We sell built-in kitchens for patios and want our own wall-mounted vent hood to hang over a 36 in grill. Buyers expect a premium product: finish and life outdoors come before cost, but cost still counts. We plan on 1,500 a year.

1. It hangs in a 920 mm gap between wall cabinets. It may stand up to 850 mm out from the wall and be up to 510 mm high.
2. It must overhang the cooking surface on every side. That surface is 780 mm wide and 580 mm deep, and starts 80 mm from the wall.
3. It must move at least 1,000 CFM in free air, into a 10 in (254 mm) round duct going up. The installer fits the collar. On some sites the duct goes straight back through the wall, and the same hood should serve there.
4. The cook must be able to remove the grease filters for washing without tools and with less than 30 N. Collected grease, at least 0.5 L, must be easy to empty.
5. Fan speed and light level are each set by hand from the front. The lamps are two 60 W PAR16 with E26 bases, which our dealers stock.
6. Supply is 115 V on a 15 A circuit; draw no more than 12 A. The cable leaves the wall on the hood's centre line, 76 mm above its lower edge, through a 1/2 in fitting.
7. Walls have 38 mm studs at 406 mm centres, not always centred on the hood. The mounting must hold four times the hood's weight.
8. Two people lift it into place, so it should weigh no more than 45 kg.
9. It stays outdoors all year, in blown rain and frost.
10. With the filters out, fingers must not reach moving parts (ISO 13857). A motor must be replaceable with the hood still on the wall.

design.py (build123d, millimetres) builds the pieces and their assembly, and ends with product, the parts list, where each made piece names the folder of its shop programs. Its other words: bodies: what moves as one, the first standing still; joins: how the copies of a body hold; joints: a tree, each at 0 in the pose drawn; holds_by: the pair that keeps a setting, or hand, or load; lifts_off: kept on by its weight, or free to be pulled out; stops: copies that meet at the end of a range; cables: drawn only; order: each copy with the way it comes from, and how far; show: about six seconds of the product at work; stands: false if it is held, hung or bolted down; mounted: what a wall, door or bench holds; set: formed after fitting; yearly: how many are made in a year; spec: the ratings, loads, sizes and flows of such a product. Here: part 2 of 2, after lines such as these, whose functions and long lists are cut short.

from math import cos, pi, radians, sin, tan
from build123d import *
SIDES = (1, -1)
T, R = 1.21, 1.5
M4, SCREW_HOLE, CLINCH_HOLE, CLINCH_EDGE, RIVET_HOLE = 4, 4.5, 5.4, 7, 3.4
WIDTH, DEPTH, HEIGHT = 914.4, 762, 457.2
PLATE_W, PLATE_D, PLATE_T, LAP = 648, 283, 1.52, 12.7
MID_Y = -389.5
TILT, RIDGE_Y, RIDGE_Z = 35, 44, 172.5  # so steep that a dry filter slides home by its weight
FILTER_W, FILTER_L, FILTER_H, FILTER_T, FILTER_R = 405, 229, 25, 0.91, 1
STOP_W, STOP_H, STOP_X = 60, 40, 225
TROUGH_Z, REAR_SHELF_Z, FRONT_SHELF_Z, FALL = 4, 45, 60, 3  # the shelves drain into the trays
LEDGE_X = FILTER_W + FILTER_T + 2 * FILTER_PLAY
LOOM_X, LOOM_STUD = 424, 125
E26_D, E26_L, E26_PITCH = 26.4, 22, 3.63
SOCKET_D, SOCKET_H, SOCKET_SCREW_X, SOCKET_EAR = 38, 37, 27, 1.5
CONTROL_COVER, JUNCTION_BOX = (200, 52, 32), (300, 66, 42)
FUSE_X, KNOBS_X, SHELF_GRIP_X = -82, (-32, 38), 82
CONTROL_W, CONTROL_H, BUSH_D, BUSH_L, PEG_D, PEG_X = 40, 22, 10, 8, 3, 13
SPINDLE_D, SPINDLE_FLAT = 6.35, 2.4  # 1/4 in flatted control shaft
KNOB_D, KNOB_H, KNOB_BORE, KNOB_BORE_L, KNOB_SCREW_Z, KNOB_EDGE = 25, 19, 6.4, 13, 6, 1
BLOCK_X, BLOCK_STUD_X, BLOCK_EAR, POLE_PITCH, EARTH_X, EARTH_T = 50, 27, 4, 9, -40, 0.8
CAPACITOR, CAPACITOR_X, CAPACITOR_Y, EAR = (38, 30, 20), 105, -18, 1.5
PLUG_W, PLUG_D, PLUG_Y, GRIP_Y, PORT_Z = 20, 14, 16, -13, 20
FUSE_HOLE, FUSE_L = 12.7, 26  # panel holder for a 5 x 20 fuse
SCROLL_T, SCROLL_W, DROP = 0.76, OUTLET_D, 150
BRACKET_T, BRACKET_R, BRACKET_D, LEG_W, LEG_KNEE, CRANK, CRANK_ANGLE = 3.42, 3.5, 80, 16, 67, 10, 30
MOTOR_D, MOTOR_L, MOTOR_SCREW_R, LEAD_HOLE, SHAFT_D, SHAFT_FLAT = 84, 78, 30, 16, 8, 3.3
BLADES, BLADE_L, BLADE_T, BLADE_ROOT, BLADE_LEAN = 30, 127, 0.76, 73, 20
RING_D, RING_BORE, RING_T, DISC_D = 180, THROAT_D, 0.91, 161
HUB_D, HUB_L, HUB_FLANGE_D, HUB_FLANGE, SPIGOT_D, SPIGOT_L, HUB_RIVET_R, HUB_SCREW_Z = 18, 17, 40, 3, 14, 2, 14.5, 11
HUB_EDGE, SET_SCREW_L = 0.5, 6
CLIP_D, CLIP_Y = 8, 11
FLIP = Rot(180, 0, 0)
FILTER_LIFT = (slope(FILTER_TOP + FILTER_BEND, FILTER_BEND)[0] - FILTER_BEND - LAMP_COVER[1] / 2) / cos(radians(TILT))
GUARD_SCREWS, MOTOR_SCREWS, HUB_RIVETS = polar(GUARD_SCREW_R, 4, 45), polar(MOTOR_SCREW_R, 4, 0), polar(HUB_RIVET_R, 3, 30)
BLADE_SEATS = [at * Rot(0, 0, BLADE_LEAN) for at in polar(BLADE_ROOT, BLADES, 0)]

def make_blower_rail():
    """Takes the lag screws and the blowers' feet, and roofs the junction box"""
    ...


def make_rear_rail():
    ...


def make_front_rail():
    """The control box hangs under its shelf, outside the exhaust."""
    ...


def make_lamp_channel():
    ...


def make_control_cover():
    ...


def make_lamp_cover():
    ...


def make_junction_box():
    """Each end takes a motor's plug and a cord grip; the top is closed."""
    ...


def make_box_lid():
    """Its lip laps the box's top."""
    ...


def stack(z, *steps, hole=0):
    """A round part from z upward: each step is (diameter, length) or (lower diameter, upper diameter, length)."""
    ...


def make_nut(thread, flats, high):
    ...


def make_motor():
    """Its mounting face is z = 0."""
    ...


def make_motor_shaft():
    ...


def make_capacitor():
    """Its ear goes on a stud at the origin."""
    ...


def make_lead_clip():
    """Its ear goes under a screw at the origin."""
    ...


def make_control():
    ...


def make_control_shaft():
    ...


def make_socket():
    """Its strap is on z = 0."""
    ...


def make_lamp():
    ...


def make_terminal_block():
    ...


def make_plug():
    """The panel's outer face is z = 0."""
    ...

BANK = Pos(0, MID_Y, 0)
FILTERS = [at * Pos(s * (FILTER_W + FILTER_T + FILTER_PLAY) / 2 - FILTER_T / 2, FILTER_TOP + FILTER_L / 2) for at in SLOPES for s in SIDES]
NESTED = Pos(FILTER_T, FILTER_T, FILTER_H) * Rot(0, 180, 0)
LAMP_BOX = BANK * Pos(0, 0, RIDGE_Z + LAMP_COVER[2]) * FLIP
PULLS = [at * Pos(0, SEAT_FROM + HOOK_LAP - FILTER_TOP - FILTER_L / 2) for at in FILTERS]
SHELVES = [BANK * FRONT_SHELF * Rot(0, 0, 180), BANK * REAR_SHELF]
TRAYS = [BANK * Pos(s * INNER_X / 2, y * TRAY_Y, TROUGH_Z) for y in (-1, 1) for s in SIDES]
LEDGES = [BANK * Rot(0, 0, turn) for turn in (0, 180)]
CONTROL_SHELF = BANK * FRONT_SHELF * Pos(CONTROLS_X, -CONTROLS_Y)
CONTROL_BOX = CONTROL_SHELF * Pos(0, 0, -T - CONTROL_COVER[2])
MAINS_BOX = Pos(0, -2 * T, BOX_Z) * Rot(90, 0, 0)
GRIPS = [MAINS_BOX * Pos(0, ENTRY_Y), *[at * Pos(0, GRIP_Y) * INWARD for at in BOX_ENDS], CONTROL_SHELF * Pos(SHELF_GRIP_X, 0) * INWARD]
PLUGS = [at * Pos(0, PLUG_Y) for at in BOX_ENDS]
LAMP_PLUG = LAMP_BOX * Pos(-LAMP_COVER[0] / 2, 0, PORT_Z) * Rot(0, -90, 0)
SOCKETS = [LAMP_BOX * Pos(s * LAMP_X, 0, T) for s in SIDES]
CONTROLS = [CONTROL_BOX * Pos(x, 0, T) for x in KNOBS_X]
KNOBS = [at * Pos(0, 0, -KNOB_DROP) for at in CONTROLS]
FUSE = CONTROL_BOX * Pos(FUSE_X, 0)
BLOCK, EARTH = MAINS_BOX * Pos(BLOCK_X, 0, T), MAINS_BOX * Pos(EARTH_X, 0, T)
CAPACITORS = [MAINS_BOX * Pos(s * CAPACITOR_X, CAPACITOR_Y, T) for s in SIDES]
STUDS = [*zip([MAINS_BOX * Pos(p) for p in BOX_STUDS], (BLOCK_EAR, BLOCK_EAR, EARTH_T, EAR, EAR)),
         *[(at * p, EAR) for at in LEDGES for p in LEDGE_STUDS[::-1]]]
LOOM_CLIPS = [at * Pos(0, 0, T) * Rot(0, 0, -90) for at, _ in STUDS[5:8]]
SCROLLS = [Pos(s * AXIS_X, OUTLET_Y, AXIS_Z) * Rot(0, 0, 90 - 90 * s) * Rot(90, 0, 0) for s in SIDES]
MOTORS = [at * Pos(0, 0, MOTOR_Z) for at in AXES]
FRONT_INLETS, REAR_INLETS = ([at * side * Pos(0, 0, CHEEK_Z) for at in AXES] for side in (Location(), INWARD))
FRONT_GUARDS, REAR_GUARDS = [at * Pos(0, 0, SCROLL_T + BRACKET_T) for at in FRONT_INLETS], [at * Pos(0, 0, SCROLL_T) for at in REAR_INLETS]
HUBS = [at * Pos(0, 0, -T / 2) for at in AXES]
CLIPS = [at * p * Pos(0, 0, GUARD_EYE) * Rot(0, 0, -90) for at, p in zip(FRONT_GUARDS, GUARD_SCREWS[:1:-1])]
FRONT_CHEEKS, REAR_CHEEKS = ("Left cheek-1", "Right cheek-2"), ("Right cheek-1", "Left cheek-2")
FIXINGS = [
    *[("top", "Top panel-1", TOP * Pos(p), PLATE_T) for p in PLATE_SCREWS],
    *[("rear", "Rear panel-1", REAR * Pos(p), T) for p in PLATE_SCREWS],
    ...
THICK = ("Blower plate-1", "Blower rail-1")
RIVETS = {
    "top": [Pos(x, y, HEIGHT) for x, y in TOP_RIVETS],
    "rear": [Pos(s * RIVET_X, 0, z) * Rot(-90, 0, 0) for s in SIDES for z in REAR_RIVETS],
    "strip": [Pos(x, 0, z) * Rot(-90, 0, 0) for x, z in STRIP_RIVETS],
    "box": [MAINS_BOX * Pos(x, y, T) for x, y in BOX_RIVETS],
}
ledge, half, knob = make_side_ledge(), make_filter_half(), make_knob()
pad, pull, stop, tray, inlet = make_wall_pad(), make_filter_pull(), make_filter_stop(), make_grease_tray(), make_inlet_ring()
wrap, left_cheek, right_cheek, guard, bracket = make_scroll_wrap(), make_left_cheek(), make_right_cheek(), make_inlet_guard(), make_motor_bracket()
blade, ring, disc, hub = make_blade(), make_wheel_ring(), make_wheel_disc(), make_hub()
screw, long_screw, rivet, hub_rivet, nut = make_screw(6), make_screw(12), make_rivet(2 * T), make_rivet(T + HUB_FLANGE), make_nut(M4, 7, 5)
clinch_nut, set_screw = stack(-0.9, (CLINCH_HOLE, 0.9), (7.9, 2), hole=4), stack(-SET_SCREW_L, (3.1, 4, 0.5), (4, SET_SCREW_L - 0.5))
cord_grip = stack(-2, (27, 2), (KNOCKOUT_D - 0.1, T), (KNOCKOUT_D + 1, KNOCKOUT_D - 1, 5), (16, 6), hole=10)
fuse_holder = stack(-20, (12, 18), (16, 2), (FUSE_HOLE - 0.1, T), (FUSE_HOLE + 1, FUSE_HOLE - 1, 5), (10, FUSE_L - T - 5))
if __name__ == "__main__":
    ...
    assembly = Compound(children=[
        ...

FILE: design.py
        Location() * make_blower_rail(),  # Blower rail-1
        BANK * make_front_rail(),  # Front rail-1
        BANK * make_rear_rail(),  # Rear rail-1
        *[at * ledge for at in LEDGES],  # Side ledge
        BANK * make_lamp_channel(),  # Lamp channel-1
        *[at * way * half for at in FILTERS for way in (Location(), NESTED)],  # Filter half
        *[at * pull for at in PULLS],  # Filter pull

        *[at * Pos(s * STOP_X, R) * stop for at in SHELVES for s in SIDES],  # Filter stop
        *[at * tray for at in TRAYS],  # Grease tray
        LAMP_BOX * make_lamp_cover(),  # Lamp cover-1
        CONTROL_BOX * make_control_cover(),  # Control cover-1
        MAINS_BOX * make_junction_box(),  # Junction box-1
        MAINS_BOX * Pos(0, 0, JUNCTION_BOX[2]) * make_box_lid(),  # Box lid-1
        *[at * knob for at in KNOBS],  # Knob
        *[at * wrap for at in SCROLLS],  # Scroll wrap
        *[at * Pos(0, 0, SCROLL_W / 2) * left_cheek for at in SCROLLS],  # Left cheek
        *[at * Pos(0, 0, -SCROLL_W / 2) * right_cheek for at in SCROLLS],  # Right cheek
        *[at * inlet for at in FRONT_INLETS + REAR_INLETS],  # Inlet ring
        *[at * guard for at in FRONT_GUARDS + REAR_GUARDS],  # Inlet guard
        *[at * bracket for at in MOTORS],  # Motor bracket
        *[at * disc for at in SCROLLS],  # Wheel disc
        *[at * seat * blade for at in SCROLLS for seat in BLADE_SEATS],  # Blade
        *[at * Pos(0, 0, s * (BLADE_L + RING_T) / 2) * ring for at in SCROLLS for s in SIDES],  # Wheel ring
        *[at * hub for at in HUBS],  # Hub
        *[at * make_motor() for at in MOTORS],  # Motor
        *[at * make_motor_shaft() for at in MOTORS],  # Motor shaft
        *[at * make_capacitor() for at in CAPACITORS],  # Capacitor
        *[at * make_lead_clip() for at in CLIPS + LOOM_CLIPS],  # Lead clip
        *[at * make_control() for at in CONTROLS],  # Control
        *[at * make_control_shaft() for at in CONTROLS],  # Control shaft
        *[at * Pos(0, 0, -T) * FLIP * make_nut(BUSH_D, 16, 5) for at in CONTROLS],  # Bush nut, thread lock
        *[at * make_socket() for at in SOCKETS],  # Lamp socket
        *[at * Pos(0, 0, SOCKET_H - T - E26_L) * make_lamp() for at in SOCKETS],  # Lamp
        BLOCK * make_terminal_block(),  # Terminal block-1
        FUSE * fuse_holder,  # Fuse holder-1
        EARTH * stack(0, (9, EARTH_T), hole=4.3),  # Earth terminal-1
        *[at * make_plug() for at in PLUGS],  # Motor plug
        LAMP_PLUG * make_plug(),  # Lamp plug-1
        *[at * cord_grip for at in GRIPS],  # Cord grip
        *[at * stack(0, (M4, 12)) for at, _ in STUDS],  # Stud
        *[at * Pos(0, 0, T + under) * nut for at, under in STUDS[:8]],  # Nut
        *[at * Pos(0, 0, under) * screw for job, _, at, under in FIXINGS if job != "bracket"],  # Screw, thread lock
        *[at * Pos(0, 0, under) * long_screw for job, _, at, under in FIXINGS if job == "bracket"],  # Bracket screw, thread lock
        *[at * Pos(0, 0, -PLATE_T if piece in THICK else -T) * FLIP * clinch_nut for _, piece, at, _ in FIXINGS],  # Clinch nut
        *[at * p * Pos(0, 0, BRACKET_T) * long_screw for at in MOTORS for p in MOTOR_SCREWS],  # Motor screw, thread lock
        *[at * Pos(0, SHAFT_FLAT + SET_SCREW_L, -HUB_SCREW_Z) * Rot(-90, 0, 0) * set_screw for at in HUBS],  # Hub screw, thread lock
        *[at * Pos(SPINDLE_FLAT + SET_SCREW_L, 0, -KNOB_SCREW_Z) * Rot(0, 90, 0) * set_screw for at in KNOBS],  # Knob screw, thread lock
        *[at * rivet for row in RIVETS.values() for at in row],  # Rivet
        *[at * p * Pos(0, 0, T) * hub_rivet for at in HUBS for p in HUB_RIVETS],  # Hub rivet
    ])


# ---- The product

def copies(name, first, last):
    return [f"{name}-{i}" for i in range(first, last + 1)]


def screws(job):
    return [f"Screw, thread lock-{i}" for i, fixing in enumerate(FIXINGS, 1) if fixing[0] == job]


def nuts(piece):
    return [f"Clinch nut-{i}" for i, fixing in enumerate(FIXINGS, 1) if fixing[1] == piece]


def rivets(job):
    jobs = [name for name, row in RIVETS.items() for _ in row]
    return [f"Rivet-{i}" for i, name in enumerate(jobs, 1) if name == job]


def blades(n):
    return copies("Blade", BLADES * (n - 1) + 1, BLADES * n)


def point(at, *xyz):
    return (at * Pos(*xyz)).position


def way(at, *xyz):
    return point(at, *xyz) - at.position


def put(names, source=None, travel=30, **more):
    return {"put": [names] if isinstance(names, str) else names, **({"from": source, "travel": travel} if source else {}), **more}


def group(name, *steps):
    return {"group": name, "steps": list(steps)}


UP, DOWN, FRONT, BACK, LEFT, RIGHT = (0, 0, 1), (0, 0, -1), (0, -1, 0), (0, 1, 0), (-1, 0, 0), (1, 0, 0)
KNOB_WAY = way(CONTROL_BOX, 0, 0, -1)


def blower_steps(n):
    """Builds wheel n on its motor, and scroll n with its rear inlet."""
    at, front, rear = SCROLLS[n - 1], FRONT_CHEEKS[n - 1], REAR_CHEEKS[n - 1]
    return [
        group(f"wheel {n}", put(f"Wheel disc-{n}"), put(f"Hub-{n}", BACK), put(copies("Hub rivet", 3 * n - 2, 3 * n), FRONT),
              *[put(name, way(at * seat, 1, 0, 0)) for name, seat in zip(blades(n), BLADE_SEATS)],
              put(f"Wheel ring-{2 * n - 1}", way(at, 0, 0, 1)), put(f"Wheel ring-{2 * n}", way(at, 0, 0, -1))),
        group(f"drive {n}", put([f"Motor-{n}", f"Motor shaft-{n}"]), put(f"Motor bracket-{n}", FRONT), put(copies("Motor screw, thread lock", 4 * n - 3, 4 * n), FRONT),
              put(f"Inlet ring-{n}", BACK, 130), put(f"@wheel {n}", BACK, 130), put(f"Hub screw, thread lock-{n}", UP, 12)),
        group(f"front cheek {n}", put(front), put(nuts(front)[:2], DOWN, 10), put(nuts(front)[2:], BACK, 10)),
        group(f"rear cheek {n}", put(rear), put(nuts(rear)[:2], DOWN, 10), put(nuts(rear)[2:], FRONT, 10)),
        group(f"blower {n}", put(f"Scroll wrap-{n}"), put(f"@front cheek {n}", FRONT), put(f"@rear cheek {n}", BACK),
              put(f"Inlet ring-{n + 2}", BACK), put(f"Inlet guard-{n + 2}", BACK), put(screws("guard")[4 * n - 4:4 * n], BACK)),
    ]


def drive_steps(n):
    """With the filters and the lamp bar out, a motor and its wheel go in and come out from below."""
    return [put(f"@drive {n}", path=[(0, -160, 0), (0, 0, -450)]), put(f"Inlet guard-{n}", path=[(0, -60, 0), (0, 0, -450)]), put(f"Lead clip-{n}", FRONT),
            put(copies("Bracket screw, thread lock", 4 * n - 3, 4 * n), FRONT)]

def filter_steps(n):
    """The hand pushes a filter up the slope, then swings its lower edge down past the seat."""
    at = FILTERS[n - 1]
    swing = {"at": point(at, 0, FILTER_L / 2 - 6.5, 160), "axis": way(at, -1, 0, 0), "angle": 17}
    return [group(f"filter {n}", put(f"Filter half-{2 * n - 1}"), put(f"Filter pull-{n}", way(at, 0, 0, -1)), put(f"Filter half-{2 * n}", way(at, 0, 0, 1))),
            put(f"@filter {n}", turn=swing, path=[way(at, 0, 0, -50), way(at, 0, 60, -20), (0, 0, -300)])]


def tray_step(n):
    """With the filters out, a tray lifts over the seat and comes down between the rails."""
    x, y, _ = TRAYS[n - 1].position
    return put(f"Grease tray-{n}", path=[(0, 0, 42), (-x / 4, 0, 0), (0, (MID_Y - y) / 3, 0), (0, 0, -100)])


def core(colour, *points, d=2.4):
    """One core of the harness: 18 AWG, 200 C. Between the boxes the cores share a silicone sheath, on which the cord grips seal"""
    return {"d": d, "finish": f"{colour} plastic", "through": [["hood", p] for p in points]}


def lane(n, points):
    """Four cores lie side by side along one route."""
    return [Vector(p) + Vector([(1, 1, 1), (1, -1, -1), (-1, 1, -1), (-1, -1, 1)][n]) * 1.4 for p in points]

def harness():
    """The control cable lies on the right-hand ledge and the lamp cable on the left-hand one, behind the guides."""
    supply, right_gate, left_gate, shelf_gate = ([point(at, 0, 0, z) for z in (-14, 0, 16)] for at in GRIPS)
    front, rear, left = ([point(at, x, CLIP_Y, CLIP_D / 2 + EAR) for x in (40, 0, -40)] for at in LOOM_CLIPS)
    ridge = [point(BANK, LOOM_X + CLIP_Y, y, RIDGE_Z + 10) for y in (-RIDGE_Y, RIDGE_Y)]
    right_run, left_run = ([(s * (LOOM_X + CLIP_Y), -130, REAR_SHELF_Z + 14), (s * LEDGE_X, -26, REAR_SHELF_Z + 12), (s * (JUNCTION_BOX[0] / 2 + 50), -22, REAR_SHELF_Z + 12),
                            *gate, point(MAINS_BOX, s * 110, GRIP_Y, 32)] for s, gate in zip(SIDES, (right_gate, left_gate)))
    loom = [point(CONTROL_BOX, SHELF_GRIP_X - 10, 0, 14), *shelf_gate[::-1], point(CONTROL_SHELF, SHELF_GRIP_X + 20, 25, 24), *front, *ridge, *rear, *right_run]
    to_lamps = [*left_run[::-1], *left, (-LOOM_X - CLIP_Y, MID_Y + RIDGE_Y, RIDGE_Z + 10), point(LAMP_PLUG, 0, 0, 90), point(LAMP_PLUG, 0, 0, 30)]
    neutral, live, speed, dimmed = (point(BLOCK, POLE_PITCH * (i - 1.5), 0, 16) for i in range(4))
    earth, middle = point(EARTH, 4, 0, EARTH_T), point(MAINS_BOX, 0, 12, 30)
    fan, dimmer = ([point(at, CONTROL_W / 2 + 6, y, CONTROL_H / 2) for y in (-12, 0, 12)] for at in CONTROLS)  # in, out, earth
    over_fan, past = ([point(at, x, 0, CONTROL_H + 4) for x in (-CONTROL_W / 2 - 6, CONTROL_W / 2 + 2)] for at in CONTROLS)
    inner, outer, lamp_inner, lamp_outer = ([[point(at, x, y, z) for x in (-5, 5) for y in (-3, 3)] for at in plugs] for plugs in (PLUGS, [LAMP_PLUG]) for z in (-14, 14))
    sockets = [[point(at, 0, s * (SOCKET_D / 2 + 4), 8) for s in SIDES] for at in SOCKETS]
    # The installer's 14 AWG supply, from a 15 A breaker
    cables = [core(colour, *lane(n, [point(GRIPS[0], 0, 0, -3), *supply[1:]]), end + Vector(0, -10, 0), end, d=2.8)
              for n, (colour, end) in enumerate((("black", live), ("white", neutral), ("green", earth)))]
    cables += [core("black", point(FUSE, 0, 0, FUSE_L), *lane(0, over_fan + past + loom), live),
               core("black", point(FUSE, 5, 0, FUSE_L - 6), *lane(1, over_fan), fan[0]), core("black", fan[0], *lane(3, past), dimmer[0]),
               core("brown", fan[1], *lane(1, past + loom), speed), core("blue", dimmer[1], *lane(3, loom), dimmed),
               core("green", fan[2], *lane(2, past), dimmer[2]), core("green", dimmer[2], *lane(2, loom), middle, earth)]
    for n, (colour, s, source) in enumerate((("blue", 1, dimmed), ("red", -1, neutral))):
        cables += [core(colour, source, *lane(n, [middle, *to_lamps]), lamp_outer[0][n]), core(colour, lamp_inner[0][n], point(LAMP_BOX, -260, s * 26, 12), sockets[1][n]),
                   core(colour, sockets[1][n], point(LAMP_BOX, 0, s * 26, 8), sockets[0][n])]
    # A motor's capacitor lies between its two windings. The right motor is fed on the first and the left one on the second, so they turn opposite ways
    for n, (s, motor, clip, capacitor) in enumerate(zip(SIDES, MOTORS, CLIPS, CAPACITORS)):
        first, second, common, frame = inner[n]
        above = point(MAINS_BOX, s * 110, PLUG_Y, 30)
        cables += [core("brown", speed, above, (first, second)[n]), core("red", neutral, *lane(0, [above]), common), core("green", earth, *lane(1, [middle, above]), frame),
                   *[core("grey", pin, above + Vector(s * 18, 0, 0), point(capacitor, x, 23, 28), point(capacitor, x, 23, CAPACITOR[2])) for pin, x in ((first, 9 * s), (second, -9 * s))]]
        held = [point(clip, s * x, CLIP_Y, CLIP_D / 2 + EAR) for x in (12, 0, -12)]
        route = [point(PLUGS[n], 0, 0, 30), point(PLUGS[n], 0, -18, 55), (s * 230, -70, 125), (s * 230, -220, 140), *held, point(motor, s * 90, -60, 18), point(motor, 0, 0, 18)]
        cables += [core(colour, outer[n][i], *lane(i, route), *lane(i, [point(motor, 0, 0, 6)])) for i, colour in enumerate(("brown", "grey", "red", "green"))]
    return cables


STAINLESS, GALVANISED = "stainless steel 304", "galvanised steel DX51D"
MADE = {
    (STAINLESS, "brushed stainless steel"): ["Front panel", "Left side", "Right side", "Top panel", "Rear panel", "Blower plate", "Blank plate", "Front rail", "Rear rail",
                                             "Side ledge", "Lamp channel", "Filter half", "Lamp cover", "Control cover", "Junction box", "Box lid",
                                             "Wall pad", "Wall rail", "Blower rail", "Filter pull", "Filter stop", "Grease tray"],
    (GALVANISED, "zinc steel"): ["Scroll wrap", "Left cheek", "Right cheek", "Inlet ring", "Motor bracket", "Wheel disc", "Blade", "Wheel ring"],
    ("free-cutting steel 11SMnPb30", "zinc steel"): ["Hub"],
    ("aluminium 6061-T6", "aluminium"): ["Knob"],
}
STANDARD = {
    "Screw, thread lock": "ISO7380 M4x6", "Bracket screw, thread lock": "ISO7380 M4x12", "Motor screw, thread lock": "ISO7380 M4x12",
    "Hub screw, thread lock": "ISO4026 M4x6", "Knob screw, thread lock": "ISO4026 M4x6", "Bush nut, thread lock": "ISO4035 M10x0.75", "Nut": "ISO10511 M4",
    "Rivet": "RIVET 3.2x2.42",  # blind rivets, set from outside
    "Hub rivet": "RIVET 3.2x4.21",
}
MOTOR = "reversible three-wire capacitor-run fan motor 115 V 60 Hz 240 W 1600 rpm with thermal protector"
CONTROL = "rotary triac speed and dimmer control 115 V 8 A with off switch"
PLUG = {"bought": "sealed panel connector pair 6 way 250 V 9 A IP67", "material": "PA6", "finish": "white plastic", "grams": 10}

product = {
    "name": "Outdoor kitchen vent hood, 36 in",
    "yearly": 1500,
    "pieces": {
        **{name: {"folder": name.lower().replace(" ", "_"), "material": material, "finish": finish} for (material, finish), names in MADE.items() for name in names},
        **{name: {"bought": size, "material": STAINLESS, "finish": "stainless steel"} for name, size in STANDARD.items()},
        **{name: {"bought": size, "material": "stainless steel 420", "finish": "stainless steel"} for name, size in (("Clinch nut", "CLINCH M4"), ("Stud", "STUD M4x12"))},  # hardened, to clinch in 304
        "Inlet guard": {"bought": "wire fan guard 180 mm", "material": STAINLESS, "finish": "stainless steel", "grams": 75},
        "Blade": {"folder": "blade", "material": GALVANISED, "finish": "zinc steel", "set": True},
        "Motor": {"bought": MOTOR, "finish": "dark grey paint", "grams": 2100,
                  "threads": [{"male": False, "d": 4, "pitch": 0.7, "from": p.position, "to": point(p, 0, 0, -10)} for p in MOTOR_SCREWS]},
        "Motor shaft": {"bought": MOTOR, "material": "stainless steel 420", "finish": "steel", "grams": 22},
        "Capacitor": {"bought": "motor run capacitor 12 uF 250 V", "finish": "black plastic", "grams": 35},
        "Lead clip": {"bought": "cushioned P-clip 8 mm", "material": STAINLESS, "finish": "stainless steel", "grams": 5},
        "Fuse holder": {"bought": "snap-in panel fuse holder with fuse 5 x 20 T 8 A 250 V", "material": "PBT-GF30", "finish": "black plastic", "grams": 8},
        "Control": {"bought": CONTROL, "finish": "black plastic", "grams": 60, "threads": [{"male": True, "d": BUSH_D, "pitch": 0.75, "from": (0, 0, 0), "to": (0, 0, -BUSH_L)}]},
        "Control shaft": {"bought": CONTROL, "finish": "aluminium", "grams": 3},
        "Lamp socket": {"bought": "porcelain lamp socket E26 250 V 660 W", "material": "porcelain", "finish": "white plastic", "grams": 70,  # a white glaze
                        "threads": [{"male": False, "d": E26_D, "pitch": E26_PITCH, "from": (0, 0, SOCKET_H - T), "to": (0, 0, SOCKET_H - T - E26_L)}]},
        "Lamp": {"bought": "halogen lamp PAR16 E26 115 V 60 W", "material": "glass", "finish": "clear", "grams": 60,
                 "threads": [{"male": True, "d": E26_D, "pitch": E26_PITCH, "from": (0, 0, E26_L + 3), "to": (0, 0, 0)}]},
        "Terminal block": {"bought": "terminal block 4 pole 300 V 20 A", "material": "bakelite", "finish": "black plastic", "grams": 25},
        "Earth terminal": {"bought": "earth ring terminal M4", "finish": "tin", "grams": 0.35},  # each green core has a ring of its own on the stud
        "Motor plug": PLUG, "Lamp plug": PLUG,
        "Cord grip": {"bought": "snap-in liquid-tight strain relief cable clamp, 6 to 10 mm, for a 1/2 in knockout", "material": "PA6", "finish": "black plastic", "grams": 5},
    },
    "bodies": {
        "hood": ["Rear panel-1"],
        **{f"wheel {n}": [f"Motor shaft-{n}", f"Hub-{n}", f"Hub screw, thread lock-{n}", f"Wheel disc-{n}", *copies("Hub rivet", 3 * n - 2, 3 * n), *copies("Wheel ring", 2 * n - 1, 2 * n), *blades(n)] for n in (1, 2)},
        **{name: [f"Control shaft-{n}", f"Knob-{n}", f"Knob screw, thread lock-{n}"] for n, name in ((1, "fan knob"), (2, "light knob"))},
        **{f"filter {n}": [*copies("Filter half", 2 * n - 1, 2 * n), f"Filter pull-{n}"] for n in range(1, 5)},
    },
    "joins": [
        # TIG: the outer seams are ground flush, the troughs' ends welded shut, the rest stitched or tacked; tacks on galvanised steel get zinc paint
        *[[side, piece, "weld"] for side in ("Left side-1", "Right side-1") for piece in ("Front panel-1", "Front rail-1", "Rear rail-1", "Blower rail-1")],
        ["Front rail-1", "Front panel-1", "weld"], ["Rear rail-1", "Rear panel-1", "weld"],
        *[[f"Side ledge-{n}", piece, "weld"] for n, side in ((1, "Right side-1"), (2, "Left side-1")) for piece in (side, "Front rail-1", "Rear rail-1")],
        *[[f"Filter half-{n}", f"Filter half-{n + 1}", "weld"] for n in (1, 3, 5, 7)],
        *[[f"Scroll wrap-{n}", f"{hand} cheek-{n}", "weld"] for n in (1, 2) for hand in ("Left", "Right")],
        *[[blade, ring, "stake"] for n in (1, 2) for blade in blades(n) for ring in copies("Wheel ring", 2 * n - 1, 2 * n)],  # the lugs are bent over, not upset
        *[[blade, f"Wheel disc-{n}", "weld"] for n in (1, 2) for blade in blades(n)[::5]],  # tacks take the play out of the slots; then the wheel is balanced
        # Spot welds
        *[[piece, "Rear panel-1", "weld"] for piece in (*copies("Wall pad", 1, 6), "Wall rail-1", "Blower rail-1")],
        *[[f"Filter pull-{n}", f"Filter half-{2 * n - 1}", "weld"] for n in range(1, 5)],
        *[[f"{piece}-{n}", "Front rail-1" if n < 3 else "Rear rail-1", how] for piece, how in (("Filter stop", "weld"), ("Grease tray", "rests")) for n in range(1, 5)],
        *[[f"Clinch nut-{i}", fixing[1], "press"] for i, fixing in enumerate(FIXINGS, 1)],
        *[[f"Stud-{i}", piece, "press"] for i, piece in enumerate(["Junction box-1"] * 5 + ["Side ledge-1"] * 2 + ["Side ledge-2"] * 2, 1)],
        *[[part, "Junction box-1", "snap"] for part in (*copies("Cord grip", 1, 3), "Motor plug-1", "Motor plug-2")],
        ["Cord grip-4", "Front rail-1", "snap"], ["Fuse holder-1", "Control cover-1", "snap"], ["Lamp plug-1", "Lamp cover-1", "snap"],
    ],
    "joints": [
        *[{"name": f"fan {n}", "type": "hinge", "on": "hood", "moves": f"wheel {n}", "at": at.position, "axis": way(at, 0, 0, -1)} for n, at in enumerate(SCROLLS, 1)],
        *[{"name": name, "type": "hinge", "on": "hood", "moves": body, "at": KNOBS[n - 1].position, "axis": way(CONTROL_BOX, 0, 0, 1), "range": [0, 270], "holds_by": [f"Control-{n}", f"Control shaft-{n}"]}
          for n, name, body in ((1, "speed", "fan knob"), (2, "dimmer", "light knob"))],
        # At the top of its slide a filter swings down about the wing's edge and comes out
        *[{"name": f"unhook {n}", "type": "slide", "on": "hood", "moves": f"filter {n}", "at": at.position, "axis": way(at, 0, -1, 0),
           "range": [0, FILTER_LIFT], "lifts_off": True, "holds_by": "hand"} for n, at in enumerate(FILTERS, 1)],
    ],
    "stops": [stop for n in range(1, 5) for stop in (
        {"joint": f"unhook {n}", "at": 0, "between": [f"Filter half-{2 * n}", "Front rail-1" if n < 3 else "Rear rail-1"]},
        {"joint": f"unhook {n}", "at": FILTER_LIFT, "between": [f"Filter half-{2 * n - 1}", "Lamp cover-1"]})],
    "order": [  # each box is wired before it is shut; the lamp cover is bedded on silicone sealant, which isn't drawn
        group("top", put("Top panel-1"), put(nuts("Top panel-1"), DOWN, 10)),
        group("front rail", put("Front rail-1"), put(nuts("Front rail-1"), -KNOB_WAY, 10), put(copies("Filter stop", 1, 2), UP)),
        group("rear rail", put("Rear rail-1"), put(copies("Filter stop", 3, 4), UP)),
        group("blower rail", put("Blower rail-1"), put(nuts("Blower rail-1"), BACK, 10)),
        group("back", put("Rear panel-1"), put(nuts("Rear panel-1"), FRONT, 10), put([*copies("Wall pad", 1, 6), "Wall rail-1"], BACK), put("@blower rail", FRONT),
              put("@rear rail", FRONT), put("@top", UP, 60), put(rivets("strip"), BACK)),
        *[group(f"ledge {n}", put(f"Side ledge-{n}"), put(nuts(f"Side ledge-{n}"), UP, 10),
                *[put(f"Stud-{i}", way(STUDS[i - 1][0], 0, 0, -1), 15) for i in (2 * n + 4, 2 * n + 5)]) for n in (1, 2)],
        group("box", put("Junction box-1"), put(nuts("Junction box-1"), BACK, 10), put(copies("Stud", 1, 5), BACK, 15), put("Cord grip-1", BACK),
              put(["Terminal block-1", "Earth terminal-1", *copies("Capacitor", 1, 2)], FRONT, 50), put(copies("Nut", 1, 5), FRONT, 50),
              put(["Motor plug-1", "Cord grip-2"], RIGHT), put(["Motor plug-2", "Cord grip-3"], LEFT)),
        group("controls", put("Control cover-1"), put("Fuse holder-1", KNOB_WAY), *[put([f"Control-{n}", f"Control shaft-{n}"], -KNOB_WAY, 60) for n in (1, 2)],
              put(copies("Bush nut, thread lock", 1, 2), KNOB_WAY), put(copies("Knob", 1, 2), KNOB_WAY), put(copies("Knob screw, thread lock", 1, 2), RIGHT, 12)),
        group("lamp bar", put("Lamp cover-1"), put(nuts("Lamp cover-1"), UP, 10), put("Lamp plug-1", LEFT), put(copies("Lamp socket", 1, 2), DOWN, 90),
              put(screws("socket"), DOWN, 90), put("Lamp channel-1", DOWN), put(screws("Lamp cover-1"), DOWN)),
        *blower_steps(1), *blower_steps(2),
        group("blowers", put("Blower plate-1"), put(nuts("Blower plate-1"), FRONT, 10), put("@blower 1", DOWN), put("@blower 2", DOWN), put(screws("blower"), UP)),
        put("Front panel-1"), put("@front rail", BACK, 100), put("@back", BACK, 100),
        put("@ledge 1", RIGHT, 60), put("@ledge 2", LEFT, 60), put("Right side-1", RIGHT), put("Left side-1", LEFT),
        put(rivets("top"), UP), put(rivets("rear"), BACK),  # once the shell is welded, and the panels are drilled through its flanges
        put("@box", path=[(0, -55, 0), (0, 0, 450)]), put(rivets("box"), BACK),
        *[put(part, path=[way(at, 0, 0, 40), way(at, 0, -90, 0), (0, 0, -250)]) for n, at in enumerate(LOOM_CLIPS) for part in (f"Lead clip-{n + 3}", f"Nut-{n + 6}")],
        put("Cord grip-4", -KNOB_WAY, 15), put("@controls", KNOB_WAY, 80), put(screws("controls"), KNOB_WAY, 80),
        put("@blowers", UP, 320), put(screws("top"), UP), put(screws("foot"), path=[(0, -10, 0), (0, 0, -20), (0, -130, 0), (0, 0, -200)]), put("Blank plate-1", BACK), put(screws("rear"), BACK),
        put("Box lid-1", path=[(0, -15, 0), (0, 0, 22), (0, -130, 0), (0, 0, -150)]), put(screws("Junction box-1"), FRONT),
        *drive_steps(1), *drive_steps(2),
        put("@lamp bar", DOWN, 280), put(screws("channel"), DOWN, 200),
        put(copies("Lamp", 1, 2), DOWN, 260),
        *[tray_step(n) for n in range(1, 5)], *[step for n in range(1, 5) for step in filter_steps(n)],
    ],
    "show": [{"move": {"dimmer": 270}, "seconds": 0.8}, {"light": True, "seconds": 0.5}, {"move": {"speed": 270}, "seconds": 0.8},
             {"move": {"fan 1": 1800, "fan 2": 1800}, "seconds": 2.5, "steady": True}, {"move": {"speed": 0}, "seconds": 0.5},
             {"move": {"unhook 1": FILTER_LIFT}, "seconds": 0.5}, {"move": {"unhook 1": 0}, "seconds": 0.4}],
    "cables": harness(),
    "spec": {"size": [WIDTH, DEPTH, HEIGHT], "grams": 48600, "volts": 115, "watts": 600, "rpm": 1600, "use": "outdoor",
             "hot": {"Lamp-1": 200, "Lamp-2": 200},
             "loads": [{"on": side, "newtons": 720, "way": DOWN} for side in ("Left side-1", "Right side-1")]},  # with the hood's own, four times its weight
    "stands": False,
    "mounted": ["Wall rail-1", *copies("Wall pad", 1, 6)],
}
